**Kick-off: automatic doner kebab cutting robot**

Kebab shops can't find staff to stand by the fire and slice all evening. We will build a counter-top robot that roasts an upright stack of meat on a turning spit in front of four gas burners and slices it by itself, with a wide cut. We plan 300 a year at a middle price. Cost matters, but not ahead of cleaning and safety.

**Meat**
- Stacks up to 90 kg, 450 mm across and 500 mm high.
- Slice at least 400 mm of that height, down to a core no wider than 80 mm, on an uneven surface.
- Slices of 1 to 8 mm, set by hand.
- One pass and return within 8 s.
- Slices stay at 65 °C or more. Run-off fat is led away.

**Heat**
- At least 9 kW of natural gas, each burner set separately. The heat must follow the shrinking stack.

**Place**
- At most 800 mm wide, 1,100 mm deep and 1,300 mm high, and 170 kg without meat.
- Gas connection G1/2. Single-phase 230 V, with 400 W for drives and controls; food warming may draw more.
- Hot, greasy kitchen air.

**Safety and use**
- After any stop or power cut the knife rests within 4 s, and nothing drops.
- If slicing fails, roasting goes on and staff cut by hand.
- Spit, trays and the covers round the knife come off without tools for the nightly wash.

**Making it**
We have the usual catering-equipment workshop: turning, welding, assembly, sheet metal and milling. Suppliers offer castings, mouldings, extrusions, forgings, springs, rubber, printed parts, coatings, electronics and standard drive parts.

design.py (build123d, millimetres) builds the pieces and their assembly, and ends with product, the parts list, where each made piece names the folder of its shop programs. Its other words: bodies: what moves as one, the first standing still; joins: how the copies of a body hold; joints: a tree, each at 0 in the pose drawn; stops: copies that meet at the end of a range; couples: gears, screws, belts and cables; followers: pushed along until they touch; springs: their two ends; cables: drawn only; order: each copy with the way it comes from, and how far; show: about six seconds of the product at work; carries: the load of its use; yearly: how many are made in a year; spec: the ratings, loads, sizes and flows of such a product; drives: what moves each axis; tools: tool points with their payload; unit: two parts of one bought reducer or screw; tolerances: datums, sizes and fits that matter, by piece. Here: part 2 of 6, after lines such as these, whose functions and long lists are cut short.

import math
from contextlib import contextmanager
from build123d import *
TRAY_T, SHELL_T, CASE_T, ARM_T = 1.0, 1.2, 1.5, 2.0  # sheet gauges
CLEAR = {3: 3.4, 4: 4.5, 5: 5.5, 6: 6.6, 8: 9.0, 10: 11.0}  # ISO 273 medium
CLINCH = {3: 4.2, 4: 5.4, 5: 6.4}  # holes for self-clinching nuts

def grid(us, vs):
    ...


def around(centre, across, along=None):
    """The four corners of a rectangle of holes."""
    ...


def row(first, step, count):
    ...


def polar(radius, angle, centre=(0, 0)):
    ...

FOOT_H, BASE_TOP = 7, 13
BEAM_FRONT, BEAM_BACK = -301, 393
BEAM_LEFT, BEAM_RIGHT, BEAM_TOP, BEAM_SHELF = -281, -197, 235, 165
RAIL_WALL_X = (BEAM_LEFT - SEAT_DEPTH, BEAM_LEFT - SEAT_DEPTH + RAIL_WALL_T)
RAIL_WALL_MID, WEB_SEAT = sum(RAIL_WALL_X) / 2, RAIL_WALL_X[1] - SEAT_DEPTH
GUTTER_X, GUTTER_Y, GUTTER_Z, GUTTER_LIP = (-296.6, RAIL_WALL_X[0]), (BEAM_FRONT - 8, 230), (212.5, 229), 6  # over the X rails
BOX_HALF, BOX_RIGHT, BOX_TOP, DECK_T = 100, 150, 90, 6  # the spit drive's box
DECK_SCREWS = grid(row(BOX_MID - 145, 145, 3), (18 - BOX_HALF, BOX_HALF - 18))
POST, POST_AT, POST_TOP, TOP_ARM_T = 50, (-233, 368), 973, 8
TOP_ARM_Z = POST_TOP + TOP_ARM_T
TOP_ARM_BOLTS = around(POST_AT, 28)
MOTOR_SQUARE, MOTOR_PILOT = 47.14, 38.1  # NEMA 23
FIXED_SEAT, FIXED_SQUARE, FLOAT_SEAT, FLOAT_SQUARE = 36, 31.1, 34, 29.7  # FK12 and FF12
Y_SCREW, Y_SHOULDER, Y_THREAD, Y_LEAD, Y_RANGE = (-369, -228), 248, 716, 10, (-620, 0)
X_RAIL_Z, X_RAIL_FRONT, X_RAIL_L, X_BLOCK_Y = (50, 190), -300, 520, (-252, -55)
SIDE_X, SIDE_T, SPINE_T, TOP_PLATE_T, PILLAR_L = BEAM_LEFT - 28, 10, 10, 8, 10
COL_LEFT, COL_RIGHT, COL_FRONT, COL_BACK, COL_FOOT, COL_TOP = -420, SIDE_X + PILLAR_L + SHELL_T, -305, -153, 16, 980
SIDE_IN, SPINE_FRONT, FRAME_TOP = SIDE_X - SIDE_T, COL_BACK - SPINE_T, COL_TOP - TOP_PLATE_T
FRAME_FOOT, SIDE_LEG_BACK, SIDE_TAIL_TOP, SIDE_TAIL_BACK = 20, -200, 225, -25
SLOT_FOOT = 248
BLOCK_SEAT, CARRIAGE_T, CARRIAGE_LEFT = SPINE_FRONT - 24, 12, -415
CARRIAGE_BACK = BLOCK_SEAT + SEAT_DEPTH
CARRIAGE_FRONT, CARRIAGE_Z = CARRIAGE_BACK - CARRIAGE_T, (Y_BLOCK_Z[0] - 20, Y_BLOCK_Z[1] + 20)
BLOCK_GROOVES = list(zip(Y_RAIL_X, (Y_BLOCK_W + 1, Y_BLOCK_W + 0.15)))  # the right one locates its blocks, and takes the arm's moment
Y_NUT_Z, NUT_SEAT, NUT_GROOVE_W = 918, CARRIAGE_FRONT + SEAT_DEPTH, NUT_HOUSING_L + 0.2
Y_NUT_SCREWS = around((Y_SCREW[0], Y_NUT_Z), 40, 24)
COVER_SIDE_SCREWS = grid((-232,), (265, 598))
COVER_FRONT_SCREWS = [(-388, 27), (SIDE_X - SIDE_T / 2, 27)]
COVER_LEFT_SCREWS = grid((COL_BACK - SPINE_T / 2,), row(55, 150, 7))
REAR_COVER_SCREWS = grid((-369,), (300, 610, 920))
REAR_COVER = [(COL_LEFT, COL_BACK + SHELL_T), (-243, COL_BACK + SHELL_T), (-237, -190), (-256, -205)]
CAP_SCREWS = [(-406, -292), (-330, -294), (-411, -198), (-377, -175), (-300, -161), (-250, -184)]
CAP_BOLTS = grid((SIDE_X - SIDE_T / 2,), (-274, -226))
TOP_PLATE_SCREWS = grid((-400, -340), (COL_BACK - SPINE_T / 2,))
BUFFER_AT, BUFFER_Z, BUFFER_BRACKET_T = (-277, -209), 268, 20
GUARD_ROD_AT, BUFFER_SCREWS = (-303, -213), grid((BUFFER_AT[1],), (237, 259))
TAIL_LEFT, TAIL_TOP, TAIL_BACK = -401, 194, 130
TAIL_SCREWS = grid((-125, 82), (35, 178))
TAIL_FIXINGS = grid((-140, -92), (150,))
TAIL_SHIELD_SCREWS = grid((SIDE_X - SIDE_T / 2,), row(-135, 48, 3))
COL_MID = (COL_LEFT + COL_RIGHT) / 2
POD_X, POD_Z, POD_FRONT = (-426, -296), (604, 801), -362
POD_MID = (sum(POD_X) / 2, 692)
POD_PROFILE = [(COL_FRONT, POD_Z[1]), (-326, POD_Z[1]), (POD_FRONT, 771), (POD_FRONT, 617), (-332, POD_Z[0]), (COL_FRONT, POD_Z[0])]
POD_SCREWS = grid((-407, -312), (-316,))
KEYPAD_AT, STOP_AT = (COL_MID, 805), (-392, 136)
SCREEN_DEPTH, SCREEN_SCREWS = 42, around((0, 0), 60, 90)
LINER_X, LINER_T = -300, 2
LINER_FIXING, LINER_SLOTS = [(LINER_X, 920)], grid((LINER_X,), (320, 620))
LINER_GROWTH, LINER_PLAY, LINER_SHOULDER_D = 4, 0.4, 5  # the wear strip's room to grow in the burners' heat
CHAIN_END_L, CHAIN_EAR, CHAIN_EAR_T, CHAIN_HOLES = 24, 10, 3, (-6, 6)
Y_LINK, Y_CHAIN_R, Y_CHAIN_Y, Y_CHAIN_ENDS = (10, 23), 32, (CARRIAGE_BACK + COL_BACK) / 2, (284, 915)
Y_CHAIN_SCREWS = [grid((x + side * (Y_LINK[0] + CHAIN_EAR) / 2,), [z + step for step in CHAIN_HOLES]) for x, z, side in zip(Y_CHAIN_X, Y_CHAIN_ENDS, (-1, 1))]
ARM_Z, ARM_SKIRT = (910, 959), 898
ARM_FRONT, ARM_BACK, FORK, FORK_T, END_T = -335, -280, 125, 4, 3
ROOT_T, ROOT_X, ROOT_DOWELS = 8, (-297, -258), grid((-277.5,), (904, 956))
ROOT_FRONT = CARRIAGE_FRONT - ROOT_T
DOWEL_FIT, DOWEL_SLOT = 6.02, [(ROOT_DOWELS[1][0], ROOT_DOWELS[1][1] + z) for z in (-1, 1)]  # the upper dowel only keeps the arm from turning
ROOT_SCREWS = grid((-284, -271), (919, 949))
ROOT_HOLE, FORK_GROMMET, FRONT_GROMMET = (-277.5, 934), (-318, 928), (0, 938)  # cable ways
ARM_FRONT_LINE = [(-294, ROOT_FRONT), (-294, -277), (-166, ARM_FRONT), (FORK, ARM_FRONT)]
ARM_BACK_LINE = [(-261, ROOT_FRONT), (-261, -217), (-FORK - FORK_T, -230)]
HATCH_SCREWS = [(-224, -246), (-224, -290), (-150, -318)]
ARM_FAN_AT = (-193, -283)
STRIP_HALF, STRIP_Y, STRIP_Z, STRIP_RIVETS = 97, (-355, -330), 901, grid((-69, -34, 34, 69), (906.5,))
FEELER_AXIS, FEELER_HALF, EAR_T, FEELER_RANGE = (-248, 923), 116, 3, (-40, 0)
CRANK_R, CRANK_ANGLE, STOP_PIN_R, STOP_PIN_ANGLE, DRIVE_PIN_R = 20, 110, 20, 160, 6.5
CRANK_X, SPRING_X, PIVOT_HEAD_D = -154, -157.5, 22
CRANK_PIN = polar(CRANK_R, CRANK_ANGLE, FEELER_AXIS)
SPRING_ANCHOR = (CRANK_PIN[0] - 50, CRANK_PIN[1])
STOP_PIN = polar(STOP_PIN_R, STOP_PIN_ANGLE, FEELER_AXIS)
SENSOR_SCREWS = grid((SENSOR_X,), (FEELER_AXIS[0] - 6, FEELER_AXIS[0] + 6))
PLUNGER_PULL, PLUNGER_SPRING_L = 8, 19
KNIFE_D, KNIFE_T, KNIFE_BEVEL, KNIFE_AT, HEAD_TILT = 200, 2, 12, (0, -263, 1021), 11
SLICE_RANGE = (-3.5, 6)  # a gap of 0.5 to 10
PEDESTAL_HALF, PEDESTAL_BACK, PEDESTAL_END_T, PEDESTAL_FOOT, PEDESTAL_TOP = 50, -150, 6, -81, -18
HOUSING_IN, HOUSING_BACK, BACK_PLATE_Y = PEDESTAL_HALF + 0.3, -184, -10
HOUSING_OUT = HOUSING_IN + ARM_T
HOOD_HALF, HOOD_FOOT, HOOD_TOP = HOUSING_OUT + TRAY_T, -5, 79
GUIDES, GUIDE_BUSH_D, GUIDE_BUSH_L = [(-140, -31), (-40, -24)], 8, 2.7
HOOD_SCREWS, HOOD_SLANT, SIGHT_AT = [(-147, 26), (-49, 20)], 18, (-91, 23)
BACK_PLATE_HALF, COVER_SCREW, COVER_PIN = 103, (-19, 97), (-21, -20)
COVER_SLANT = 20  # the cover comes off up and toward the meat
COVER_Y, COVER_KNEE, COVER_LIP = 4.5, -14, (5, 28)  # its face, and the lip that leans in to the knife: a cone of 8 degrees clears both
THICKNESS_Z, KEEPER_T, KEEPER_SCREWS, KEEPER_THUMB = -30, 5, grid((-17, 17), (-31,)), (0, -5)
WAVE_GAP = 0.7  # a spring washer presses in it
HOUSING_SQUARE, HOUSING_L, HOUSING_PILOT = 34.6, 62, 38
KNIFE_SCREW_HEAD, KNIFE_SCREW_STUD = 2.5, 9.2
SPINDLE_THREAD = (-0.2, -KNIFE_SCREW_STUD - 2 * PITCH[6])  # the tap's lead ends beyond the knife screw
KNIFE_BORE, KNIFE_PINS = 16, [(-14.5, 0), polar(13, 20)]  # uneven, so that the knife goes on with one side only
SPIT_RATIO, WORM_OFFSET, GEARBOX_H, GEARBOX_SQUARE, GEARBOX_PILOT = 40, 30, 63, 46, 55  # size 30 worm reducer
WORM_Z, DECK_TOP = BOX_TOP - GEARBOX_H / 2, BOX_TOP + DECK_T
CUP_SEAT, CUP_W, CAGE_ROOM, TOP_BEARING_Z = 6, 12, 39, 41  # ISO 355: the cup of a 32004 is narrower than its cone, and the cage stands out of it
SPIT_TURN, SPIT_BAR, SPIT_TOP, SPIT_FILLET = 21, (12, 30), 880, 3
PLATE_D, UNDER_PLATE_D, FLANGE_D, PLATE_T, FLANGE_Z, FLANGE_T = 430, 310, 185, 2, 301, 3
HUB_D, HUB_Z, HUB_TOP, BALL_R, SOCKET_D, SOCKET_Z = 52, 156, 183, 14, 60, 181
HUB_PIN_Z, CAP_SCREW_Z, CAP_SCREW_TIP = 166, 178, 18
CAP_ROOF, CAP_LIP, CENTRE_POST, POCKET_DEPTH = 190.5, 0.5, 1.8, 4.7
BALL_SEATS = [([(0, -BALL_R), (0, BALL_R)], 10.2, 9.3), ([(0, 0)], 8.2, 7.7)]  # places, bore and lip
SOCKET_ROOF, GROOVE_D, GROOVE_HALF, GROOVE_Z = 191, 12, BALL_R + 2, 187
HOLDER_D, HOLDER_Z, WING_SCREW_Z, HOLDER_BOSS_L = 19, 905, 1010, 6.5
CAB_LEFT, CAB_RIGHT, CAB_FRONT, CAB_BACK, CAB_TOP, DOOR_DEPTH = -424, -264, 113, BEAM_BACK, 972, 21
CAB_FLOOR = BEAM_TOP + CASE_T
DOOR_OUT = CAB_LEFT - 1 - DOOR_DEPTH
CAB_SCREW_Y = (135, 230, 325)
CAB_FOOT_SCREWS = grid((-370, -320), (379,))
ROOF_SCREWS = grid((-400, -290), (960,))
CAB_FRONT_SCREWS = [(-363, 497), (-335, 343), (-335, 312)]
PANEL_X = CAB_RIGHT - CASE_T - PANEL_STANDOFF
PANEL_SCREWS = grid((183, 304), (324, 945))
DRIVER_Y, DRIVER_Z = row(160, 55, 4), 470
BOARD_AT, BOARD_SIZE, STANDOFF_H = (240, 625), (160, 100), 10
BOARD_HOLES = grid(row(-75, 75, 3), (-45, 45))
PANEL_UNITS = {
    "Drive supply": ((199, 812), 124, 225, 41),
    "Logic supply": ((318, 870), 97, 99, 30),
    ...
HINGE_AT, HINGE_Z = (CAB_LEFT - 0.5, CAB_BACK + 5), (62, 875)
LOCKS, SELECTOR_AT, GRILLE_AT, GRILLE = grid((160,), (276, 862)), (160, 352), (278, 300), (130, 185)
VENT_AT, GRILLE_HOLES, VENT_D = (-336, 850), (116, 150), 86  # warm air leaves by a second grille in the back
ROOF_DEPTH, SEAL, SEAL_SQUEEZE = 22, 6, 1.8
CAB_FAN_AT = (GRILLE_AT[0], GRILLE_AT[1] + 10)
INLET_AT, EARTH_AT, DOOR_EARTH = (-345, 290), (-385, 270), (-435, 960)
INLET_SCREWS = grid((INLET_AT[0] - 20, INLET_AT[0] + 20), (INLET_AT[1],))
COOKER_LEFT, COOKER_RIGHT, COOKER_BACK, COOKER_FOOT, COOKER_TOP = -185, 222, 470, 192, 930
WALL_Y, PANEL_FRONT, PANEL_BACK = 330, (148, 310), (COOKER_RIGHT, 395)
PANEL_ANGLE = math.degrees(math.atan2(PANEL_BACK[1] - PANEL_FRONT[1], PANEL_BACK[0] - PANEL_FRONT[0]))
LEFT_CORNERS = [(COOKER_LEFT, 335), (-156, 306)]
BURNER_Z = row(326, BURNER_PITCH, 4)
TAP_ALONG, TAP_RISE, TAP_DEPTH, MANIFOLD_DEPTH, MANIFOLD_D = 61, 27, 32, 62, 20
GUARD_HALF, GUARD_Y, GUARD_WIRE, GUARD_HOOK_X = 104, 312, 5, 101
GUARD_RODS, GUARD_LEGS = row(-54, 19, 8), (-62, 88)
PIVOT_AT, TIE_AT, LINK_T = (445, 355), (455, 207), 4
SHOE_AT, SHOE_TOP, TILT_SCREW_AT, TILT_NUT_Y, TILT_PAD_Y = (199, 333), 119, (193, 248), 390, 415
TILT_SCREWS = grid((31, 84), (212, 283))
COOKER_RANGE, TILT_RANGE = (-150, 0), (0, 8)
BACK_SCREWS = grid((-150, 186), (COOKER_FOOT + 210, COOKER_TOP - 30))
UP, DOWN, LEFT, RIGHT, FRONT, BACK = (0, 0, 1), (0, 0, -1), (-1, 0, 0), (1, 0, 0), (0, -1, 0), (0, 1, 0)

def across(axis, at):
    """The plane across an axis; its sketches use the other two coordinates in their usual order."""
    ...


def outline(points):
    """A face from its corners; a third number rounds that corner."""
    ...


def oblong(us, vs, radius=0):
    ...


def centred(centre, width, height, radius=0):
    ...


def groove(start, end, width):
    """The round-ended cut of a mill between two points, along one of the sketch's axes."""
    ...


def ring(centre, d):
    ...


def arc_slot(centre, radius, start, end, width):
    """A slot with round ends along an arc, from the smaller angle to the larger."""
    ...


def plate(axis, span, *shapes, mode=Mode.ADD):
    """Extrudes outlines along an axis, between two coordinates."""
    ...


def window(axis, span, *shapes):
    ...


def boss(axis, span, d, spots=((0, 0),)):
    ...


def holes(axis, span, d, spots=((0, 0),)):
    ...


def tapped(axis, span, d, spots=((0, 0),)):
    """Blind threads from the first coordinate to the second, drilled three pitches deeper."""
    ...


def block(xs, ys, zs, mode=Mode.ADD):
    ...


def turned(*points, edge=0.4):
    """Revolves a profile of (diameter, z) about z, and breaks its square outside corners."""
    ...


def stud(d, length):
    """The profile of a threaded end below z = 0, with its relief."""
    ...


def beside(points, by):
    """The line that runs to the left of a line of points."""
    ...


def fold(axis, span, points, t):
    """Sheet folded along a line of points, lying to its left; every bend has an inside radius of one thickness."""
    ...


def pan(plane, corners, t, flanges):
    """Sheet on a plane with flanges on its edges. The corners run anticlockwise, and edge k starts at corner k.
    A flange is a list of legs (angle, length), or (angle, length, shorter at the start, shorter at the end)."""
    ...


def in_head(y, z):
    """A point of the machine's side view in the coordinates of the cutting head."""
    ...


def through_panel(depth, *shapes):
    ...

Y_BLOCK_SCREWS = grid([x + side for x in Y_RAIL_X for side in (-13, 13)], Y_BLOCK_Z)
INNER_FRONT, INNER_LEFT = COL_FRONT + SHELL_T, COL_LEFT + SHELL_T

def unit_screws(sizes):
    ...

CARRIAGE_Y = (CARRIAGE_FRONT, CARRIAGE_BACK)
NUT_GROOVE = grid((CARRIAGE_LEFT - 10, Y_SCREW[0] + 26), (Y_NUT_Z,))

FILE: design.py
def carriage_blank():
    """Its lower right corner is cut away, so that it stays above the buffer and its bracket."""
    (low, high), step = CARRIAGE_Z, SIDE_IN - 2
    plate("y", CARRIAGE_Y, [(CARRIAGE_LEFT, low, 3), (step, low, 3), (step, ARM_SKIRT, 6), (ROOT_X[1], ARM_SKIRT, 3), (ROOT_X[1], high, 3), (CARRIAGE_LEFT, high, 3)])
    holes("y", CARRIAGE_Y, 16, [ROOT_HOLE])


def make_carriage():
    with BuildPart() as part:
        carriage_blank()
        window("y", (BLOCK_SEAT, CARRIAGE_BACK), *(groove((x, CARRIAGE_Z[0]), (x, CARRIAGE_Z[1]), width) for x, width in BLOCK_GROOVES))
        window("y", (CARRIAGE_FRONT, NUT_SEAT), groove(*NUT_GROOVE, NUT_GROOVE_W))
        holes("y", CARRIAGE_Y, CLEAR[4], Y_BLOCK_SCREWS + Y_CHAIN_SCREWS[1])
        holes("y", CARRIAGE_Y, 5, Y_NUT_SCREWS)
        holes("y", CARRIAGE_Y, CLEAR[6], ROOT_SCREWS)
        holes("y", CARRIAGE_Y, DOWEL_FIT, ROOT_DOWELS[:1])
        window("y", CARRIAGE_Y, groove(*DOWEL_SLOT, DOWEL_FIT))
    return part.part


def make_top_plate():
    span = (FRAME_TOP, COL_TOP)
    with BuildPart() as part:
        plate("z", span, [(INNER_LEFT + 0.3, INNER_FRONT + 0.3, 2), (COL_RIGHT - 1.5, INNER_FRONT + 0.3, 2), (COL_RIGHT - 1.5, -222), (-262, -200, 3),
                          (-241, -188, 2), (-246, COL_BACK - 0.3, 2), (INNER_LEFT + 0.3, COL_BACK - 0.3, 2)])
        holes("z", span, FLOAT_SEAT, [Y_SCREW])
        holes("z", span, 4, around(Y_SCREW, FLOAT_SQUARE) + CAP_SCREWS)
        holes("z", span, CLEAR[6], CAP_BOLTS)
        holes("z", span, CLEAR[4], TOP_PLATE_SCREWS)
        holes("z", span, 6.2, [GUARD_ROD_AT])
        holes("z", (COL_TOP - 4.4, COL_TOP), 7.6, TOP_PLATE_SCREWS)
    return part.part


def make_column_cap():
    span = (COL_TOP, COL_TOP + ARM_T)
    with BuildPart() as part:
        pan(Plane.XY.offset(COL_TOP), [(COL_LEFT, COL_FRONT, 3), (COL_RIGHT, COL_FRONT, 3), (COL_RIGHT, -262, 2), (-288, -254, 1), (-281, -261), (-228, -208), (-236, -200, 1),
                                       (-236, -190, 2), (-242, COL_BACK + SHELL_T, 3), (COL_LEFT, COL_BACK + SHELL_T, 3)], ARM_T, {4: [(-60, 13, 4, 4)]})
        holes("z", span, CLEAR[4], CAP_SCREWS)
        holes("z", span, CLEAR[6], CAP_BOLTS)
    return part.part


POD_WINDOW = (COL_MID, POD_MID[1])


def make_front_cover():
    front = (COL_FRONT, INNER_FRONT)
    with BuildPart() as part:
        fold("z", (COL_FOOT, COL_TOP), [(COL_LEFT, COL_BACK), (COL_LEFT, COL_FRONT), (COL_RIGHT, COL_FRONT), (COL_RIGHT, -224)], SHELL_T)
        window("x", (COL_RIGHT - 2, COL_RIGHT), [(-293, 0), (-220, 0), (-220, SLOT_FOOT + 4), (-293, SLOT_FOOT + 4, 3)])  # the beam passes here
        holes("y", front, CLEAR[4], COVER_FRONT_SCREWS)
        holes("y", front, 22.3, [STOP_AT])  # IEC 60947-5-1 pilot device
        holes("y", front, 30, [POD_WINDOW])
        window("y", front, centred((COL_MID, KEYPAD_AT[1] + 30), 20, 6, 3))
        holes("x", (COL_RIGHT - 2, COL_RIGHT), CLEAR[4], COVER_SIDE_SCREWS)
        holes("x", (COL_LEFT, INNER_LEFT), CLEAR[4], COVER_LEFT_SCREWS)
    return part.part


def make_rear_cover():
    with BuildPart() as part:
        fold("z", (SLOT_FOOT, COL_TOP), REAR_COVER[::-1], SHELL_T)
        holes("y", (COL_BACK, COL_BACK + SHELL_T), CLEAR[4], REAR_COVER_SCREWS + Y_CHAIN_SCREWS[0])
        holes("y", (COL_BACK, COL_BACK + SHELL_T), 3.2, LINER_SLOTS + LINER_FIXING)
    return part.part


def make_wear_strip():
    """The energy chain slides on it, behind the slot. It hangs on its top rivet, and grows along two slots, so that it stays flat when warm."""
    span = (COL_BACK - LINER_T, COL_BACK)
    with BuildPart() as part:
        plate("y", span, oblong((SIDE_IN + 1, -246), (Y_CHAIN_ENDS[0] + CHAIN_END_L, FRAME_TOP - 2), 3))
        holes("y", span, 3.2, LINER_FIXING)
        window("y", span, *(groove((x, z - LINER_GROWTH), (x, z + LINER_GROWTH), CLEAR[LINER_SHOULDER_D]) for x, z in LINER_SLOTS))
    return part.part


def make_buffer_bracket():
    """Takes the arm at the foot of its stroke, and carries the guard rod."""
    y = BUFFER_AT[1]
    with BuildPart() as part:
        plate("y", (y - BUFFER_BRACKET_T / 2, y + BUFFER_BRACKET_T / 2), [
            (SIDE_X, 228), (-289, 228, 3), (-289, 241, 3), (-265, 250, 3), (-265, BUFFER_Z, 1), (SIDE_X, BUFFER_Z)])
        tapped("x", (SIDE_X, SIDE_X + 13), 6, BUFFER_SCREWS)
        tapped("z", (BUFFER_Z, BUFFER_Z - 8), 5, [BUFFER_AT])
    return part.part


GUARD_ROD_L = COL_TOP - 2 - BUFFER_Z


def make_guard_rod():
    """Stands behind the front cover's edge, and narrows the arm's slot."""
    with BuildPart() as part:
        boss("z", (0, GUARD_ROD_L), 6)
    return part.part


def make_tail():
    """Covers the energy chain behind the column, and slides into the cabinet's foot."""
    with BuildPart() as part:
        fold("y", (COL_BACK + 1, TAIL_BACK), [(SIDE_IN, 138), (SIDE_IN, TAIL_TOP), (TAIL_LEFT + SHELL_T, TAIL_TOP), (TAIL_LEFT + SHELL_T, FRAME_FOOT)], CASE_T)
        window("x", (TAIL_LEFT, TAIL_LEFT + 3), oblong((-112, 69), (42, 168), 6))
        window("x", (SIDE_IN - CASE_T, SIDE_IN), [(-80, 130), (140, 130), (140, 180), (-80, 180, 3)])
        window("x", (SIDE_IN - CASE_T, SIDE_IN), *(centred((y, 174), 14, 14, 6) for y in (X_BLOCK_Y[1] - 16, X_BLOCK_Y[1] + 16)))
        holes("x", (TAIL_LEFT, TAIL_LEFT + 3), CLINCH[4], TAIL_SCREWS)
        holes("x", (SIDE_IN - CASE_T, SIDE_IN), CLEAR[4], TAIL_FIXINGS)
    return part.part


def make_tail_shield():
    """It roofs the gap between the tail and the beam; its right lip hangs in the rail gutter"""
    right, top = sum(GUTTER_X) / 2 - 2, SIDE_TAIL_TOP
    with BuildPart() as part:
        fold("y", (SIDE_LEG_BACK + 7, TAIL_BACK), [(SIDE_IN, top), (right, top), (right, top - 8)], CASE_T)
        holes("z", (top, top + CASE_T), CLEAR[4], TAIL_SHIELD_SCREWS)
    return part.part


TAIL_FAN_AT, TAIL_FILTER_T = (-20, 105), 3


def make_tail_lid():
    span = (TAIL_LEFT, TAIL_LEFT + SHELL_T)
    with BuildPart() as part:
        plate("x", span, oblong((-148, 108), (FRAME_FOOT + 2, TAIL_TOP - 4), 3))
        window("x", span, *(centred((TAIL_FAN_AT[0], TAIL_FAN_AT[1] + z), 44, 4, 2) for z in row(-17.5, 7, 6)))
        holes("x", span, CLEAR[4], TAIL_SCREWS + around(TAIL_FAN_AT, 50))
    return part.part


def make_pod():
    with BuildPart() as part:
        fold("x", (POD_X[0] + SHELL_T, POD_X[1] - SHELL_T), POD_PROFILE, SHELL_T)
        window("y", (POD_FRONT, POD_FRONT + 2), centred(POD_MID, 93, 119, 1))  # cut-out of a 3.5 inch operator panel
        holes("z", (POD_Z[0] - 1, POD_Z[1] + 1), CLEAR[4], POD_SCREWS)
    return part.part


def make_pod_side():
    with BuildPart() as part:
        plate("x", (0, SHELL_T), [(*p, 0 if p[0] == COL_FRONT else 2 * SHELL_T) for p in POD_PROFILE])
    return part.part


def make_screen_bracket():
    """Draws the screen against the pod; z = 0 is the pod's face"""
    with BuildPart() as part:
        fold("y", (-8, 8), [(49, -SHELL_T), (49, -SCREEN_DEPTH), (-49, -SCREEN_DEPTH), (-49, -SHELL_T)], CASE_T)
        holes("z", (-SCREEN_DEPTH - CASE_T, -SCREEN_DEPTH), CLEAR[4], [(x, 0) for x, y in SCREEN_SCREWS if y > 0])
    return part.part


def make_pod_bracket():
    """About the middle of its top edge on the column's front."""
    with BuildPart() as part:
        half = (POD_SCREWS[1][0] - POD_SCREWS[0][0]) / 2
        fold("x", (-half - 7, half + 7), [(0, -14), (0, 0), (-18, 0)], ARM_T)
        holes("z", (-ARM_T, 0), CLINCH[4], grid((-half, half), (POD_SCREWS[0][1] - COL_FRONT,)))
    return part.part


# ---------------------------------------------------------------- arm and feeler

ARM_WALL_Z = (ARM_Z[0], ARM_Z[1] - ARM_T)
FORK_X = (-FORK - FORK_T, -FORK)


def make_arm_root():
    span = (ROOT_FRONT, CARRIAGE_FRONT)
    with BuildPart() as part:
        plate("y", span, oblong(ROOT_X, (ARM_SKIRT, ARM_Z[1] + 3), 2))
        holes("y", span, 6, ROOT_SCREWS)
        holes("y", span, 5.98, ROOT_DOWELS)
        holes("y", span, 16, [ROOT_HOLE])
    return part.part


def make_arm_front():
    with BuildPart() as part:
        fold("z", (ARM_SKIRT, ARM_WALL_Z[1]), ARM_FRONT_LINE, ARM_T)
        window("y", (ARM_FRONT, ARM_FRONT + ARM_T), [(-160, ARM_SKIRT), (FORK, ARM_SKIRT), (FORK, ARM_Z[0]), (-148, ARM_Z[0])])
        holes("y", (ARM_FRONT, ARM_FRONT + ARM_T), 16, [FRONT_GROMMET])
    return part.part


def make_arm_flank():
    with BuildPart() as part:
        fold("z", ARM_WALL_Z, ARM_BACK_LINE[::-1], ARM_T)
    return part.part


def make_arm_back():
    with BuildPart() as part:
        plate("y", (ARM_BACK - ARM_T, ARM_BACK), oblong((-FORK, FORK), ARM_WALL_Z))
    return part.part


def make_arm_top():
    with BuildPart() as part:
        root, corner, crank, end = ARM_FRONT_LINE
        plate("z", (ARM_WALL_Z[1], ARM_Z[1]), [root, (*corner, 4), (*crank, 4), end, (FORK, ARM_BACK), (-FORK, ARM_BACK, 0.5),
                                               (-FORK, ARM_BACK_LINE[2][1]), ARM_BACK_LINE[2], (*ARM_BACK_LINE[1], 2), ARM_BACK_LINE[0]])
    return part.part

def make_arm_floor():
    span = (ARM_Z[0], ARM_Z[0] + ARM_T)
    front, flank = beside(ARM_FRONT_LINE, ARM_T), beside(ARM_BACK_LINE[::-1], ARM_T)
    with BuildPart() as part:
        plate("z", span, [front[0], (*front[1], 2), (*front[2], 2), front[3], (FORK, ARM_BACK - ARM_T), (-FORK, ARM_BACK - ARM_T),
                          (-FORK, flank[0][1]), flank[0], (*flank[1], 4), flank[2]])
        window("z", span, [(-215, -232, 3), (-215, -305, 3), (-175, -312, 3), (-134, -310, 3), (-134, -235.5, 3)])
        holes("z", span, CLINCH[4], HATCH_SCREWS)
    return part.part


def make_hatch():
    span = (ARM_Z[0] - SHELL_T, ARM_Z[0])
    with BuildPart() as part:
        plate("z", span, [(-232, -226, 3), (-232, -300, 3), (-170, -326, 3), (-130, -326, 3), (-130, -233, 3)])
        window("z", span, *(centred((ARM_FAN_AT[0], ARM_FAN_AT[1] + y), 24, 3, 1.5) for y in row(-12, 6, 5)))
        holes("z", span, CLEAR[4], HATCH_SCREWS)
        holes("z", span, CLEAR[3], around(ARM_FAN_AT, 32) + SENSOR_SCREWS)
    return part.part


def make_fork_plate():
    with BuildPart() as part:
        plate("x", FORK_X, oblong((ARM_FRONT + ARM_T, ARM_BACK_LINE[2][1]), (ARM_Z[0] + ARM_T, ARM_WALL_Z[1])))
        holes("x", FORK_X, 16, [FEELER_AXIS])
        holes("x", FORK_X, 3, [SPRING_ANCHOR])
        holes("x", FORK_X, 6, [STOP_PIN])
        holes("x", FORK_X, 16, [FORK_GROMMET])
    return part.part


def make_arm_end():
    span = (FORK, FORK + END_T)
    with BuildPart() as part:
        plate("x", span, oblong((ARM_FRONT, -235), (ARM_Z[0] - 1, ARM_Z[1] + 1), 2))
        holes("x", span, 14, [FEELER_AXIS])
        window("x", span, centred((-277, 949), 3, 9, 1.5))  # index mark for the slice thickness
    return part.part


STRIP_BACK = STRIP_Y[1] + SHELL_T


def make_splash_strip():
    """Under the arm, it keeps the knife's spray off the operator."""
    with BuildPart() as part:
        fold("x", (-STRIP_HALF, STRIP_HALF), [(STRIP_Y[0], STRIP_Z), (STRIP_BACK, STRIP_Z), (STRIP_BACK, ARM_Z[0])], SHELL_T)
        holes("y", (STRIP_Y[1], STRIP_BACK), 3.2, STRIP_RIVETS)
    return part.part


def make_strip_holder():
    span = (STRIP_BACK, STRIP_BACK + ARM_T)
    with BuildPart() as part:
        plate("y", span, oblong((-STRIP_HALF, STRIP_HALF), (STRIP_Z, ARM_Z[0])))
        holes("y", span, 3.2, STRIP_RIVETS)
    return part.part


def make_pivot_housing():
    """z = 0 is the fork's face; it holds two 686 bearings. It is glued in, so that nothing squeezes them."""
    with BuildPart() as part:
        bore = 12.99
        turned((bore, 1), (19, 1), (19, 0), (15.97, 0), (15.97, -5), (15.8, -5.5), (15.8, -22), (bore, -22), (bore, -17), (11, -17), (11, -4), (bore, -4), edge=0.3)
    return part.part


def make_feeler_pivot():
    """z = 0 is the fork's face. The head carries the feeler's left ear, the tail the crank and the magnet."""
    with BuildPart() as part:
        turned((0, 9), (5, 9), (5, 6), (PIVOT_HEAD_D, 6), (PIVOT_HEAD_D, 2), (8, 2), (8, 1), (5.98, 1), (5.98, -32), (0, -32), edge=0.3)
        holes("z", (2, 6), 2.98, [(0, -DRIVE_PIN_R)])
    return part.part


def make_feeler_crank():
    """About the feeler's axis. The return spring pulls on its pin, and holds its nose on the stop pin even with the feeler off."""
    nose = [polar(3, STOP_PIN_ANGLE - 90, polar(r, STOP_PIN_ANGLE)) for r in (STOP_PIN_R + 4, 10)]
    with BuildPart() as part:
        plate("z", (0, 6), [(8, -7, 4), (8, 4, 6), (-2, 26, 4), (-16, 22, 4), (*nose[0], 1), (*nose[1], 2), (-8, -7, 4)])
        holes("z", (0, 6), 6)
        holes("z", (0, 6), 3, [polar(CRANK_R, CRANK_ANGLE)])
        holes("y", (-7, 0), 3, [(0, 3)])
    return part.part


def make_feeler():
    """About its axis, along which its top edge lies. At rest it leans 20 degrees toward the meat, and can be pushed as far the other way.
    Its lip is flat enough to ride over a ledge in the meat."""
    with BuildPart() as part:
        fold("x", (-FEELER_HALF, FEELER_HALF), [(4.3, -35), (8.5, -23.5), (0.7, -1.9)], ARM_T)
    return part.part


def make_feeler_ear():
    """The left one runs over the stop pin with its arc."""
    play = math.degrees(0.2 / STOP_PIN_R)
    with BuildPart() as part:
        plate("x", (0, EAR_T), [(8, 9, 7), (-21, 20, 6), (-29.5, 0, 27), (-21, -20, 8), (3, -39, 3), (11.5, -24, 3), (8, -8, 8)])
        window("x", (0, EAR_T), arc_slot((0, 0), STOP_PIN_R, STOP_PIN_ANGLE, STOP_PIN_ANGLE - FEELER_RANGE[0] - play, 6.4))
        holes("x", (0, EAR_T), 5.1)
        holes("x", (0, EAR_T), 3.1, [(0, -DRIVE_PIN_R)])
    return part.part


def make_plunger_barrel():
    """z = 0 is the outer face of the arm's end."""
    with BuildPart() as part:
        turned((10, -END_T), (13.9, -END_T), (13.9, 0), (20, 0), (20, 28), (6.2, 28), (6.2, 22), (10, 22), edge=0.3)
    return part.part


def make_plunger():
    with BuildPart() as part:
        turned((0, -12), (5, -12), (5, -8.5), (9.9, -8.5), (9.9, 3), (7, 3), (7, 22 - PLUNGER_PULL), (6, 22 - PLUNGER_PULL), (6, 28), (5, 28), (5, 43), (0, 43), edge=0.3)
    return part.part


def make_plunger_spring():
    with BuildPart() as part:
        turned((7.4, 0), (9, 0), (9, PLUNGER_SPRING_L), (7.4, PLUNGER_SPRING_L), edge=0)
    return part.part


FEELER_SPRING_L = CRANK_PIN[0] - SPRING_ANCHOR[0] - 3


def make_feeler_spring():
    with BuildPart() as part:
        turned((4.6, 0), (6, 0), (6, FEELER_SPRING_L), (4.6, FEELER_SPRING_L), edge=0)
    return part.part


# ---------------------------------------------------------------- cutting head

def make_pedestal():
    """The trough on the arm that the cutting unit slides on."""
    corner = in_head(ARM_FRONT, ARM_Z[1])
    slope = math.tan(math.radians(HEAD_TILT))
    floor = corner[0] - (corner[1] - PEDESTAL_FOOT - 5) * slope
    with BuildPart() as part:
        fold("y", (PEDESTAL_BACK, -30), [(-PEDESTAL_HALF, PEDESTAL_TOP), (-PEDESTAL_HALF, PEDESTAL_FOOT), (PEDESTAL_HALF, PEDESTAL_FOOT), (PEDESTAL_HALF, PEDESTAL_TOP)], ARM_T)
        window("x", (-60, 60), [(floor - 1, -90), (0, -90), (0, corner[1] + corner[0] * slope), corner, (floor, PEDESTAL_FOOT + 5), (floor - 1, PEDESTAL_FOOT + 5)])
        holes("x", (-60, 60), CLEAR[4], GUIDES)
    return part.part


def make_pedestal_end():
    span = (PEDESTAL_BACK - PEDESTAL_END_T, PEDESTAL_BACK)
    with BuildPart() as part:
        plate("y", span, oblong((-PEDESTAL_HALF, PEDESTAL_HALF), (PEDESTAL_FOOT, PEDESTAL_TOP), 4))
        holes("y", span, 10, [(0, THICKNESS_Z)])
    return part.part


def make_thickness_nut():
    """Bronze, as stainless would gall in stainless; z = 0 is the back of the pedestal's end"""
    with BuildPart() as part:
        turned((6, 2), (12.2, 2), (13, 1.6), (13, 0), (10.05, 0), (10.05, 0.5 - PEDESTAL_END_T), (9.4, -PEDESTAL_END_T), (6, -PEDESTAL_END_T), edge=0)
    return part.part


REAR_PROFILE = [(HOUSING_BACK + 7, 18), (HOUSING_BACK, 6), (HOUSING_BACK, -49)]


def make_housing_side():
    span = (0, ARM_T)
    with BuildPart() as part:
        plate("x", span, [*REAR_PROFILE, (-110, -49), (-96, -43), (-38, -43), (-38, -34, 1), (-34, -34, 1), (-34, -54, 1),
                          (BACK_PLATE_Y, -54), (BACK_PLATE_Y, 36), (-163, 36)])
        window("x", span, *(groove((y - SLICE_RANGE[1] + 0.1, z), (y - SLICE_RANGE[0] - 0.1, z), GUIDE_BUSH_D + 0.2) for y, z in GUIDES))
        holes("x", span, CLEAR[5], HOOD_SCREWS)
        holes("x", span, CLEAR[3], [SIGHT_AT, (-31, -9)])
    return part.part


def make_housing_rear():
    span = (HOUSING_BACK, HOUSING_BACK + ARM_T)
    with BuildPart() as part:
        fold("x", (-HOUSING_IN, HOUSING_IN), REAR_PROFILE, ARM_T)
        holes("y", span, 8.2, [(0, THICKNESS_Z)])
        holes("y", span, CLEAR[3], KEEPER_SCREWS)
        holes("y", span, CLEAR[5], [KEEPER_THUMB])
    return part.part


def make_keeper():
    """The thickness screw's bearing, inside the housing's rear."""
    span = (HOUSING_BACK + ARM_T, HOUSING_BACK + ARM_T + KEEPER_T)
    with BuildPart() as part:
        plate("y", span, [(-23, -39, 2), (23, -39, 2), (23, -23, 2), (7, 2, 2), (-7, 2, 2), (-23, -23, 2)])
        holes("y", span, 8.1, [(0, THICKNESS_Z)])
        holes("y", span, 3, KEEPER_SCREWS)
        holes("y", span, 5, [KEEPER_THUMB])
    return part.part


CLIP_SEAT = -ARM_T - KEEPER_T


def make_thickness_screw():
    """z = 0 is the housing's outer face. A spring washer under its neck draws the E-clip against the keeper, and keeps the setting."""
    near, far = CLIP_SEAT + 0.1, CLIP_SEAT - 0.7  # DIN 6799 groove
    with BuildPart() as part:
        turned((0, 18), (20, 18), (20, 10), (14, 10), (14, WAVE_GAP), (8, WAVE_GAP), (8, near), (6, near), (6, far), (8, far), (8, -10), (6, -10), (6, -37), (0, -37), edge=0.5)
    return part.part


def make_thumb_screw():
    """z = 0 is its shoulder."""
    with BuildPart() as part:
        turned((0, 17), (20, 17), (20, 11), (17, 11), (17, 0), *stud(5, 7), edge=0.6)
    return part.part


def make_cover_screw():
    """20 across and 18 long; z = 0 is its shoulder."""
    with BuildPart() as part:
        turned((0, 11), (20, 11), (20, 4), (10, 4), (10, 0), *stud(5, 7), edge=0.6)
    return part.part


def make_guide_bush():
    with BuildPart() as part:
        turned((4.2, 0), (GUIDE_BUSH_D, 0), (GUIDE_BUSH_D, GUIDE_BUSH_L), (11, GUIDE_BUSH_L), (11, GUIDE_BUSH_L + 1), (4.2, GUIDE_BUSH_L + 1), edge=0)
    return part.part


def make_hood():
    """Its slots drop over the thumb screws."""
    top = Plane((0, 0, HOOD_TOP), x_dir=RIGHT, z_dir=DOWN)
    skirt = HOOD_TOP - HOOD_FOOT
    with BuildPart() as part:
        pan(top, oblong((-HOOD_HALF, HOOD_HALF), (-BACK_PLATE_Y + 0.5, 157)), TRAY_T,
            {1: [(90, skirt, 0, -45)], 2: [(61, 62)], 3: [(90, skirt, -45, 0)]})
        for side in (-1, 1):
            window("x", (side * HOUSING_OUT, side * HOOD_HALF), [(-210, -10), (-171, -10), (-171, 16, 3), (-176, 19, 2), (-185, 26), (-210, 26)])
        for y, z in HOOD_SCREWS:  # the front flanks run along the back plate, so that the hood lifts straight off
            window("x", (-60, 60), Pos(y, z) * Rot(0, 0, -HOOD_SLANT) * outline(groove((0, -40), (0, 0), CLEAR[5])))
            window("x", (-60, 60), [(y, z), (y + CLEAR[5] / 2, z), (y + CLEAR[5] / 2, HOOD_FOOT + 8, 6), (y + 9, HOOD_FOOT - 1), (y - 9, HOOD_FOOT - 1)])
        window("x", (-60, 60), groove((SIGHT_AT[0], SIGHT_AT[1] - 4), SIGHT_AT, 7))
    return part.part


def make_back_plate():
    face = Plane((0, BACK_PLATE_Y + ARM_T, 0), x_dir=RIGHT, z_dir=FRONT)
    span = (BACK_PLATE_Y, BACK_PLATE_Y + ARM_T)
    with BuildPart() as part:
        pan(face, oblong((-BACK_PLATE_HALF, BACK_PLATE_HALF), (-57, 106)), ARM_T, {1: [(90, 19, 14, 0)], 2: [(35, 17)], 3: [(90, 19, 0, 14)]})
        holes("y", span, HOUSING_PILOT)
        holes("y", span, CLEAR[4], around((0, 0), HOUSING_SQUARE))
        holes("x", (-110, 110), CLEAR[5], [COVER_SCREW])
        holes("x", (-110, 110), 3, [COVER_PIN])
    return part.part


COVER_HALF, COVER_BACK = BACK_PLATE_HALF + TRAY_T, -26


def make_knife_cover():
    """Its open slots go over two studs and the two cover screws."""
    face, sides = Plane((0, COVER_Y, 0), x_dir=RIGHT, z_dir=FRONT), (-COVER_HALF, COVER_HALF)
    deep, root = COVER_Y - COVER_BACK, COVER_Y - 2 * TRAY_T - 1
    with BuildPart() as part:
        pan(face, oblong(sides, (COVER_KNEE, 114.5)), TRAY_T, {0: [COVER_LIP], 1: [(90, deep, 0, -21)], 2: [(55, 18), (35, 10)], 3: [(90, deep, -21, 0)]})
        for span in ((-COVER_HALF, TRAY_T - COVER_HALF), (COVER_HALF - TRAY_T, COVER_HALF)):
            plate("x", span, [(root, 0), (root, COVER_KNEE - 2), (0, -44, 2), (-15, -54, 2), (COVER_BACK, -41), (COVER_BACK, 0)])
            window("x", span, [(-10, 127), (-22, 127, 2), (-27, 103), (-35, 103), (-35, 140), (-10, 140)])
            window("x", span, *(Pos(*spot) * Rot(0, 0, -COVER_SLANT) * outline(groove((0, -28), (0, 0), CLEAR[d])) for spot, d in ((COVER_SCREW, 5), (COVER_PIN, 3))))
    return part.part


def make_spindle_housing():
    """z = 0 is its face on the back plate. It takes a 16 x 28 x 7 seal, two 6001 bearings and the motor's pilot"""
    with BuildPart() as part:
        bore = 27.99
        turned((bore, 1.8), (HOUSING_PILOT - 0.1, 1.8), (HOUSING_PILOT - 0.1, 0), (60, 0), (60, 8 - HOUSING_L), (76, 8 - HOUSING_L), (76, -HOUSING_L),
               (MOTOR_PILOT, -HOUSING_L), (MOTOR_PILOT, -31.5), (bore, -31.5), (bore, -23.5), (24, -23.5), (24, -15.5), (bore, -15.5), edge=0.5)
        tapped("z", (0, -9), 4, around((0, 0), HOUSING_SQUARE))
        holes("z", (-HOUSING_L, 8 - HOUSING_L), 4, around((0, 0), MOTOR_SQUARE))
        holes("y", (-30, -12), 8, [(6.6, -37)])  # for the coupling's screw
    return part.part


def make_spindle():
    """z = 0 is the knife's face"""
    with BuildPart() as part:
        turned((0, -0.2), (15.96, -0.2), (15.96, -KNIFE_T), (36, -KNIFE_T), (36, -5), (16, -5), (16, -17.5), (12.01, -17.5), (12.01, -41),
               (7.99, -41), (7.99, -55), (0, -55))
        tapped("z", SPINDLE_THREAD, 6)
        holes("z", (-5, -KNIFE_T), 2.98, KNIFE_PINS)
    return part.part


def make_knife():
    """The bevel runs out to a sharp edge."""
    run = KNIFE_T / math.tan(math.radians(KNIFE_BEVEL))
    with BuildPart() as part:
        turned((KNIFE_BORE, 0), (KNIFE_D, 0), (KNIFE_D - 2 * run, -KNIFE_T), (KNIFE_BORE, -KNIFE_T), edge=0)
        holes("z", (-KNIFE_T, 0), 3.3, KNIFE_PINS)
    return part.part


def make_knife_screw():
    """20 across and 11.7 long, with two holes for a pin key."""
    with BuildPart() as part:
        turned((0, KNIFE_SCREW_HEAD), (20, KNIFE_SCREW_HEAD), (20, 0), *stud(6, KNIFE_SCREW_STUD), edge=0.6)
        holes("z", (0, KNIFE_SCREW_HEAD), 2.5, [(-7, 0), (7, 0)])
    return part.part


# ---------------------------------------------------------------- spit

def make_deck():
    """One bore centres the bearing housing from above and the gearbox from below."""
    span = (BOX_TOP, DECK_TOP)
    with BuildPart() as part:
        plate("z", span, oblong((BEAM_RIGHT + 4, BOX_RIGHT), (-BOX_HALF, BOX_HALF), 3))
        holes("z", span, GEARBOX_PILOT)
        holes("z", span, CLEAR[6], around((0, 0), GEARBOX_SQUARE) + DECK_SCREWS)
    return part.part


def make_spit_housing():
    """z = 0 is the deck. One bore takes a 32004, a spacer, a 6905 and a 25 x 42 x 7 seal"""
    with BuildPart() as part:
        turned((35, -3), (GEARBOX_PILOT - 0.03, -3), (GEARBOX_PILOT - 0.03, 0), (80, 0), (80, 8), (52, 8), (52, 58), (41.99, 58), (41.99, CUP_SEAT), (35, CUP_SEAT), edge=0.6)
        holes("z", (0, 8), CLEAR[6], around((0, 0), GEARBOX_SQUARE))
    return part.part


def make_bearing_spacer():
    """It stands on the 32004's cup, clear of the cage, and carries the 6905's outer ring"""
    length = TOP_BEARING_Z - CUP_SEAT - CUP_W
    with BuildPart() as part:
        turned((CAGE_ROOM, 0), (41.9, 0), (41.9, length), (CAGE_ROOM, length), edge=0.2)
    return part.part


KEY_Z = (43, 73)


def make_spit_shaft():
    """z = 0 is the floor. DIN 6885 keyway 5 x 3, DIN 471 groove"""
    with BuildPart() as part:
        turned((0, 30), (13.98, 30), (13.98, 98), (20.01, 98), (20.01, 100.7), (19, 100.7), (19, 102), (20.01, 102), (20.01, 117), (25.01, 117), (25.01, 160), (19.98, 160), (19.98, 174), (0, 174), edge=0.6)
        window("x", (4, 8), oblong((-2.5, 2.5), KEY_Z, 2.5))
        holes("x", (-10, 10), 6.02, [(0, HUB_PIN_Z)])
    return part.part


def make_hub():
    """The drive balls stand on its top. With the set screws out the cap turns by 90 degrees, the balls sink into the cones,
    and the spit runs free on the centre ball."""
    pockets, post = [(-BALL_R, 0), (BALL_R, 0)], HUB_TOP + CENTRE_POST
    with BuildPart() as part:
        turned((26, HUB_Z), (HUB_D, HUB_Z), (HUB_D, 173), (39.95, 173), (39.95, HUB_TOP), (8, HUB_TOP), (8, post), (0, post), (0, 175), (20, 175), (20, 160), (26, 160))
        holes("z", (HUB_TOP - 5.5, HUB_TOP), 2.5, pockets)
        with Locations(*((*spot, HUB_TOP - POCKET_DEPTH / 2) for spot in pockets)):
            Cone(0, POCKET_DEPTH, POCKET_DEPTH, mode=Mode.SUBTRACT)
        holes("x", (-30, 30), 5.98, [(0, HUB_PIN_Z)])
        for axis, side in grid("xy", (-1, 1)):  # the cap's set screws stand in one pair to drive, and in the other to run free
            holes(axis, (side * CAP_SCREW_TIP, side * 30), 5.2, [(0, CAP_SCREW_Z)])
    return part.part


def hub_cap_blank():
    turned((40, 173.3), (HUB_D, 173.3), (HUB_D, CAP_ROOF - 3), (HUB_D - 6, CAP_ROOF), (0, CAP_ROOF), (0, HUB_TOP), (40, HUB_TOP), edge=0.8)
    holes("y", (-30, 30), 5, [(0, CAP_SCREW_Z)])


def make_hub_cap():
    """Its cone leads the socket on. The balls go in from below, and lips keep them."""
    with BuildPart() as part:
        hub_cap_blank()
        for spots, bore, lip in BALL_SEATS:
            holes("z", (HUB_TOP, CAP_ROOF - CAP_LIP), bore, spots)
            holes("z", (HUB_TOP, CAP_ROOF), lip, spots)
    return part.part


def make_socket():
    """The groove in its roof lies on the drive balls."""
    with BuildPart() as part:
        turned((57, SOCKET_Z), (SOCKET_D, SOCKET_Z), (SOCKET_D, FLANGE_Z), (0, FLANGE_Z), (0, SOCKET_ROOF), (53, SOCKET_ROOF),
               (53, SOCKET_Z + 3), edge=0.8)
        with Locations((0, -GROOVE_HALF, GROOVE_Z), (0, GROOVE_HALF, GROOVE_Z)):
            Sphere(GROOVE_D / 2, rotation=(0, 90, 90), mode=Mode.SUBTRACT)
        holes("y", (-GROOVE_HALF, GROOVE_HALF), GROOVE_D, [(0, GROOVE_Z)])
    return part.part


def make_spit_flange():
    """The fillet that joins the bar to the socket fills its window, under the plates"""
    with BuildPart() as part:
        boss("z", (0, FLANGE_T), FLANGE_D)
        window("z", (0, FLANGE_T), centred((0, 0), *(side + 2 * (SPIT_FILLET + 0.5) for side in SPIT_BAR), SPIT_FILLET))
    return part.part


def make_spit_bar():
    with BuildPart() as part:
        plate("z", (0, SPIT_TOP - FLANGE_Z), centred((0, 0), *SPIT_BAR))
    return part.part


def make_spit_tip():
    with BuildPart() as part:
        turned((0, 0), (10, 0), (10, 45), (3, 55), (0, 55))
    return part.part


def meat_plate(d):
    """Slotted, so that it can be drawn off the spit as the stack gets thinner."""
    half, r = SPIT_BAR[0] / 2 + 0.2, d / 2
    with BuildPart() as part:
        boss("z", (0, PLATE_T), d)
        window("z", (0, PLATE_T), [(-half, -15.2), (half, -15.2), (half, r - 66), (half + 4, r - 64), (half + 4, r - 8), (half + 12, r + 2),
                                   (-half - 12, r + 2), (-half - 4, r - 8), (-half - 4, r - 64), (-half, r - 66)])
        holes("z", (0, PLATE_T), 7, [(-half - 20, 16 - r)])
    return part.part


def make_meat_plate():
    return meat_plate(PLATE_D)


def make_under_plate():
    return meat_plate(UNDER_PLATE_D)


def make_top_arm():
    span = (TOP_ARM_Z, TOP_ARM_Z + TOP_ARM_T)
    left, right = POST_AT[0] - POST / 2, POST_AT[0] + POST / 2
    with BuildPart() as part:
        plate("z", span, [(left, BEAM_BACK, 2), (left, 271, 20), (-99, -15, 25), (15, -15, 15), (15, 15, 15), (-82, 15, 12), (right, 281, 20), (right, BEAM_BACK, 2)])
        holes("z", span, HOLDER_D + 0.5)
        holes("z", span, CLEAR[6], TOP_ARM_BOLTS)
    return part.part


BUSH_Z = TOP_ARM_Z + TOP_ARM_T


def make_holder_bush():
    with BuildPart() as part:
        turned((HOLDER_D, 0), (26, 0), (26, 34), (HOLDER_D, 34))
        holes("x", (0, 14), 10.1, [(0, WING_SCREW_Z - BUSH_Z)])
    return part.part


def make_holder_boss():
    with BuildPart() as part:
        turned((6, 0), (10, 0), (10, HOLDER_BOSS_L), (6, HOLDER_BOSS_L), edge=0)
    return part.part


def make_holder():
    top = BUSH_Z + 34 - HOLDER_Z
    with BuildPart() as part:
        turned((10.5, 0), (HOLDER_D - 0.1, 0), (HOLDER_D - 0.1, top), (21, top), (30, top + 14), (30, top + 17), (0, top + 17), (0, 35), (10.5, 35), edge=0.6)
    return part.part


# ---------------------------------------------------------------- cabinet

def make_cabinet():
    front, back, side = (CAB_FRONT, CAB_FRONT + CASE_T), (CAB_BACK - CASE_T, CAB_BACK), (CAB_RIGHT - CASE_T, CAB_RIGHT)
    with BuildPart() as part:
        fold("z", (BASE_TOP, CAB_TOP), [(CAB_LEFT, CAB_FRONT + 18), (CAB_LEFT, CAB_FRONT), (CAB_RIGHT, CAB_FRONT), (CAB_RIGHT, CAB_BACK),
                                        (CAB_LEFT, CAB_BACK), (CAB_LEFT, CAB_BACK - 18)], CASE_T)
        block((RAIL_WALL_X[0] - 1, 0), (0, 400), (0, CAB_FLOOR), Mode.SUBTRACT)  # the beam passes here
        block((CAB_LEFT, CAB_LEFT + 2 * CASE_T + 0.5), (0, 400), (CAB_TOP - ROOF_DEPTH - 0.2, CAB_TOP), Mode.SUBTRACT)  # and the roof's left flange here
        window("y", front, [(-405, 0), (-270, 0), (-270, CAB_FLOOR), (-326, CAB_FLOOR), (-326, TAIL_TOP + 4, 2), (-405, TAIL_TOP + 4, 2)])
        holes("y", front, CLEAR[5], ROOF_SCREWS + CAB_FRONT_SCREWS)
        holes("y", back, CLEAR[5], ROOF_SCREWS + [EARTH_AT])
        holes("y", back, CLINCH[4], hinge_screws(1) + around(VENT_AT, *GRILLE_HOLES))
        holes("y", back, VENT_D, [VENT_AT])
        window("y", back, centred(INLET_AT, 28, 48, 1))  # IEC 60320 C14 inlet with switch and fuse
        holes("y", back, CLEAR[3], INLET_SCREWS)
        holes("x", side, CLEAR[5], PANEL_SCREWS)
    return part.part


def hinge_screws(side):
    return grid((HINGE_AT[0] + side * 12.5,), [z + step for z in HINGE_Z for step in (-15, 15)])


def make_cabinet_floor():
    span = (CAB_FLOOR, CAB_FLOOR + ARM_T)
    with BuildPart() as part:
        plate("z", span, oblong((CAB_LEFT + CASE_T, CAB_RIGHT - CASE_T), (CAB_FRONT + CASE_T, CAB_BACK - CASE_T), CASE_T))
        window("z", span, centred((-345, 345), 100, 50, 12))
        holes("z", span, CLEAR[5], grid((RAIL_WALL_MID,), CAB_SCREW_Y))
    return part.part


def make_cabinet_foot():
    with BuildPart() as part:
        fold("x", (-385, -305), [(CAB_BACK - 24, BASE_TOP), (CAB_BACK - CASE_T, BASE_TOP), (CAB_BACK - CASE_T, BASE_TOP + 22)], ARM_T)
        holes("z", (BASE_TOP, BASE_TOP + ARM_T), CLEAR[5], CAB_FOOT_SCREWS)
    return part.part


def make_cabinet_roof():
    """Three flanges lie on the walls, and are sealed to them with silicone; the door's seal lies on the fourth."""
    inside = (CAB_FRONT + CASE_T, CAB_BACK - CASE_T)
    with BuildPart() as part:
        pan(Plane((0, 0, CAB_TOP), x_dir=RIGHT, z_dir=DOWN), oblong((CAB_LEFT, CAB_RIGHT - CASE_T), (-inside[1], -inside[0])), ARM_T, {k: [(90, ROOF_DEPTH)] for k in range(4)})
        holes("y", inside, CLINCH[5], ROOF_SCREWS)
    return part.part


def make_cable_duct():
    """A channel inside the front wall for the 48 V leads"""
    span = (CAB_FRONT + CASE_T, CAB_FRONT + CASE_T + ARM_T)
    with BuildPart() as part:
        fold("z", (295, 515), [(-378, span[0] + 16), (-378, span[0]), (-320, span[0]), (-320, span[0] + 16)], ARM_T)
        holes("y", span, CLINCH[5], CAB_FRONT_SCREWS)
    return part.part


DRIVER_SCREWS = grid(DRIVER_Y, (DRIVER_Z - 56, DRIVER_Z + 56))
UNIT_SCREWS = [spot for sizes in PANEL_UNITS.values() for spot in unit_screws(sizes)]
STANDOFFS = [(BOARD_AT[0] + y, BOARD_AT[1] + z) for y, z in BOARD_HOLES]


def make_panel():
    span = (PANEL_X, PANEL_X + ARM_T)
    with BuildPart() as part:
        plate("x", span, oblong((135, 371), (305, 955), 4))
        holes("x", span, 7.1, PANEL_SCREWS)
        holes("x", span, CLINCH[4], DRIVER_SCREWS + UNIT_SCREWS)
        holes("x", span, 4.2, STANDOFFS)
    return part.part


def make_main_board():
    with BuildPart() as part:
        plate("z", (0, 1.6), centred((0, 0), *BOARD_SIZE))
        holes("z", (0, 1.6), 3.2, BOARD_HOLES)
    return part.part


def make_door():
    span = (DOOR_OUT, DOOR_OUT + SHELL_T)
    with BuildPart() as part:
        pan(across("x", DOOR_OUT), oblong((CAB_FRONT, CAB_BACK), (COL_FOOT, CAB_TOP)), SHELL_T, {k: [(90, DOOR_DEPTH)] for k in range(4)})
        holes("x", span, 22.3, LOCKS + [SELECTOR_AT])
        holes("x", span, VENT_D, [CAB_FAN_AT])
        holes("x", span, CLEAR[4], around(CAB_FAN_AT, 82.5))
        holes("x", span, CLINCH[4], around(GRILLE_AT, *GRILLE_HOLES))
        holes("y", (CAB_FRONT, CAB_FRONT + SHELL_T), CLEAR[5], [DOOR_EARTH])
        holes("y", (CAB_BACK - SHELL_T, CAB_BACK), CLINCH[4], hinge_screws(-1))
    return part.part


GRILLE_DEPTH = 10.8


def make_grille():
    """z = 0 is the wall that it stands on."""
    span = (GRILLE_DEPTH - TRAY_T, GRILLE_DEPTH)
    with BuildPart() as part:
        pan(Plane((0, 0, GRILLE_DEPTH), x_dir=RIGHT, z_dir=DOWN), centred((0, 0), *GRILLE), TRAY_T, {k: [(90, GRILLE_DEPTH)] for k in range(4)})
        window("z", span, *(centred(spot, 14, 5, 2.5) for spot in grid(row(-37.5, 25, 4), row(-50, 15, 8))))
        holes("z", span, CLEAR[4], around((0, 0), *GRILLE_HOLES))
    return part.part

# ---------------------------------------------------------------- cooker

SHELL_Z = (COOKER_FOOT + SHELL_T, COOKER_TOP - SHELL_T)
TIE_R = math.dist(PIVOT_AT, TIE_AT)
TIE_ANGLE = math.degrees(math.atan2(TIE_AT[1] - PIVOT_AT[1], TIE_AT[0] - PIVOT_AT[0]))
TILT_SLOT = (PIVOT_AT, TIE_R, TIE_ANGLE - TILT_RANGE[1] + 0.05, TIE_ANGLE - 0.05, 12.3)
RIGHT_SHELL = [(116, WALL_Y), (128, WALL_Y), PANEL_FRONT, PANEL_BACK, (COOKER_RIGHT, COOKER_BACK), (COOKER_RIGHT - 46, COOKER_BACK)]
LEFT_SHELL = [(COOKER_LEFT + 46, COOKER_BACK), (COOKER_LEFT, COOKER_BACK), *LEFT_CORNERS, (-128, WALL_Y), (-116, WALL_Y)]


def make_right_shell():
    span = (COOKER_RIGHT - SHELL_T, COOKER_RIGHT)
    with BuildPart() as part:
        fold("z", SHELL_Z, RIGHT_SHELL, SHELL_T)
        through_panel(2, *(ring((TAP_ALONG, z + TAP_RISE), 16) for z in BURNER_Z), *(ring(spot, CLEAR[4]) for spot in TILT_SCREWS))
        through_panel(2, *([(TAP_ALONG + u, z + TAP_RISE + v) for u, v in ((0, 33), (8, 43), (4, 43), (4, 51), (-4, 51), (-4, 43), (-8, 43))] for z in BURNER_Z))
        through_panel(2, centred((TILT_ALONG, TILT_SCREW_AT[1]), 22, 13, 6.5))
        holes("x", span, 12.2, [PIVOT_AT])
        window("x", span, arc_slot(*TILT_SLOT))
        holes("y", (COOKER_BACK - SHELL_T, COOKER_BACK), CLINCH[4], [s for s in BACK_SCREWS if s[0] > 100])
    return part.part


TILT_ALONG = (TILT_SCREW_AT[0] - PANEL_FRONT[0]) / math.cos(math.radians(PANEL_ANGLE)) + 0.7


def make_left_shell():
    span = (COOKER_LEFT, COOKER_LEFT + SHELL_T)
    with BuildPart() as part:
        fold("z", SHELL_Z, LEFT_SHELL, SHELL_T)
        holes("x", span, 12.2, [PIVOT_AT])
        window("x", span, arc_slot(*TILT_SLOT))
        holes("y", (COOKER_BACK - SHELL_T, COOKER_BACK), CLINCH[4], [s for s in BACK_SCREWS if s[0] < -100])
    return part.part


def make_heat_shield():
    """Shades the control panel from the top burner. Air rises between them, and the top tap's spindle passes through."""
    line = [(10, 0), (22, 0), (22, 6), (100, 6), (100, 0), (108, 0)]  # along the panel, and in from its back
    with BuildPart() as part:
        fold("z", (BURNER_Z[3] - 78, BURNER_Z[3] + 83),
             [polar(SHELL_T + depth, PANEL_ANGLE + 90, polar(along, PANEL_ANGLE, PANEL_FRONT)) for along, depth in line], TRAY_T)
        through_panel(10, ring((TAP_ALONG, BURNER_Z[3] + TAP_RISE), 16))
    return part.part


def make_pivot_doubler():
    with BuildPart() as part:
        plate("z", (0, ARM_T), centred((0, 0), 36, 50, 5))
        holes("z", (0, ARM_T), 12.2)
    return part.part


WALL_SPAN = (WALL_Y + SHELL_T, WALL_Y + SHELL_T + CASE_T)
GUARD_HOOKS = grid((-GUARD_HOOK_X, GUARD_HOOK_X), [z + GUARD_LEGS[1] for z in BURNER_Z])
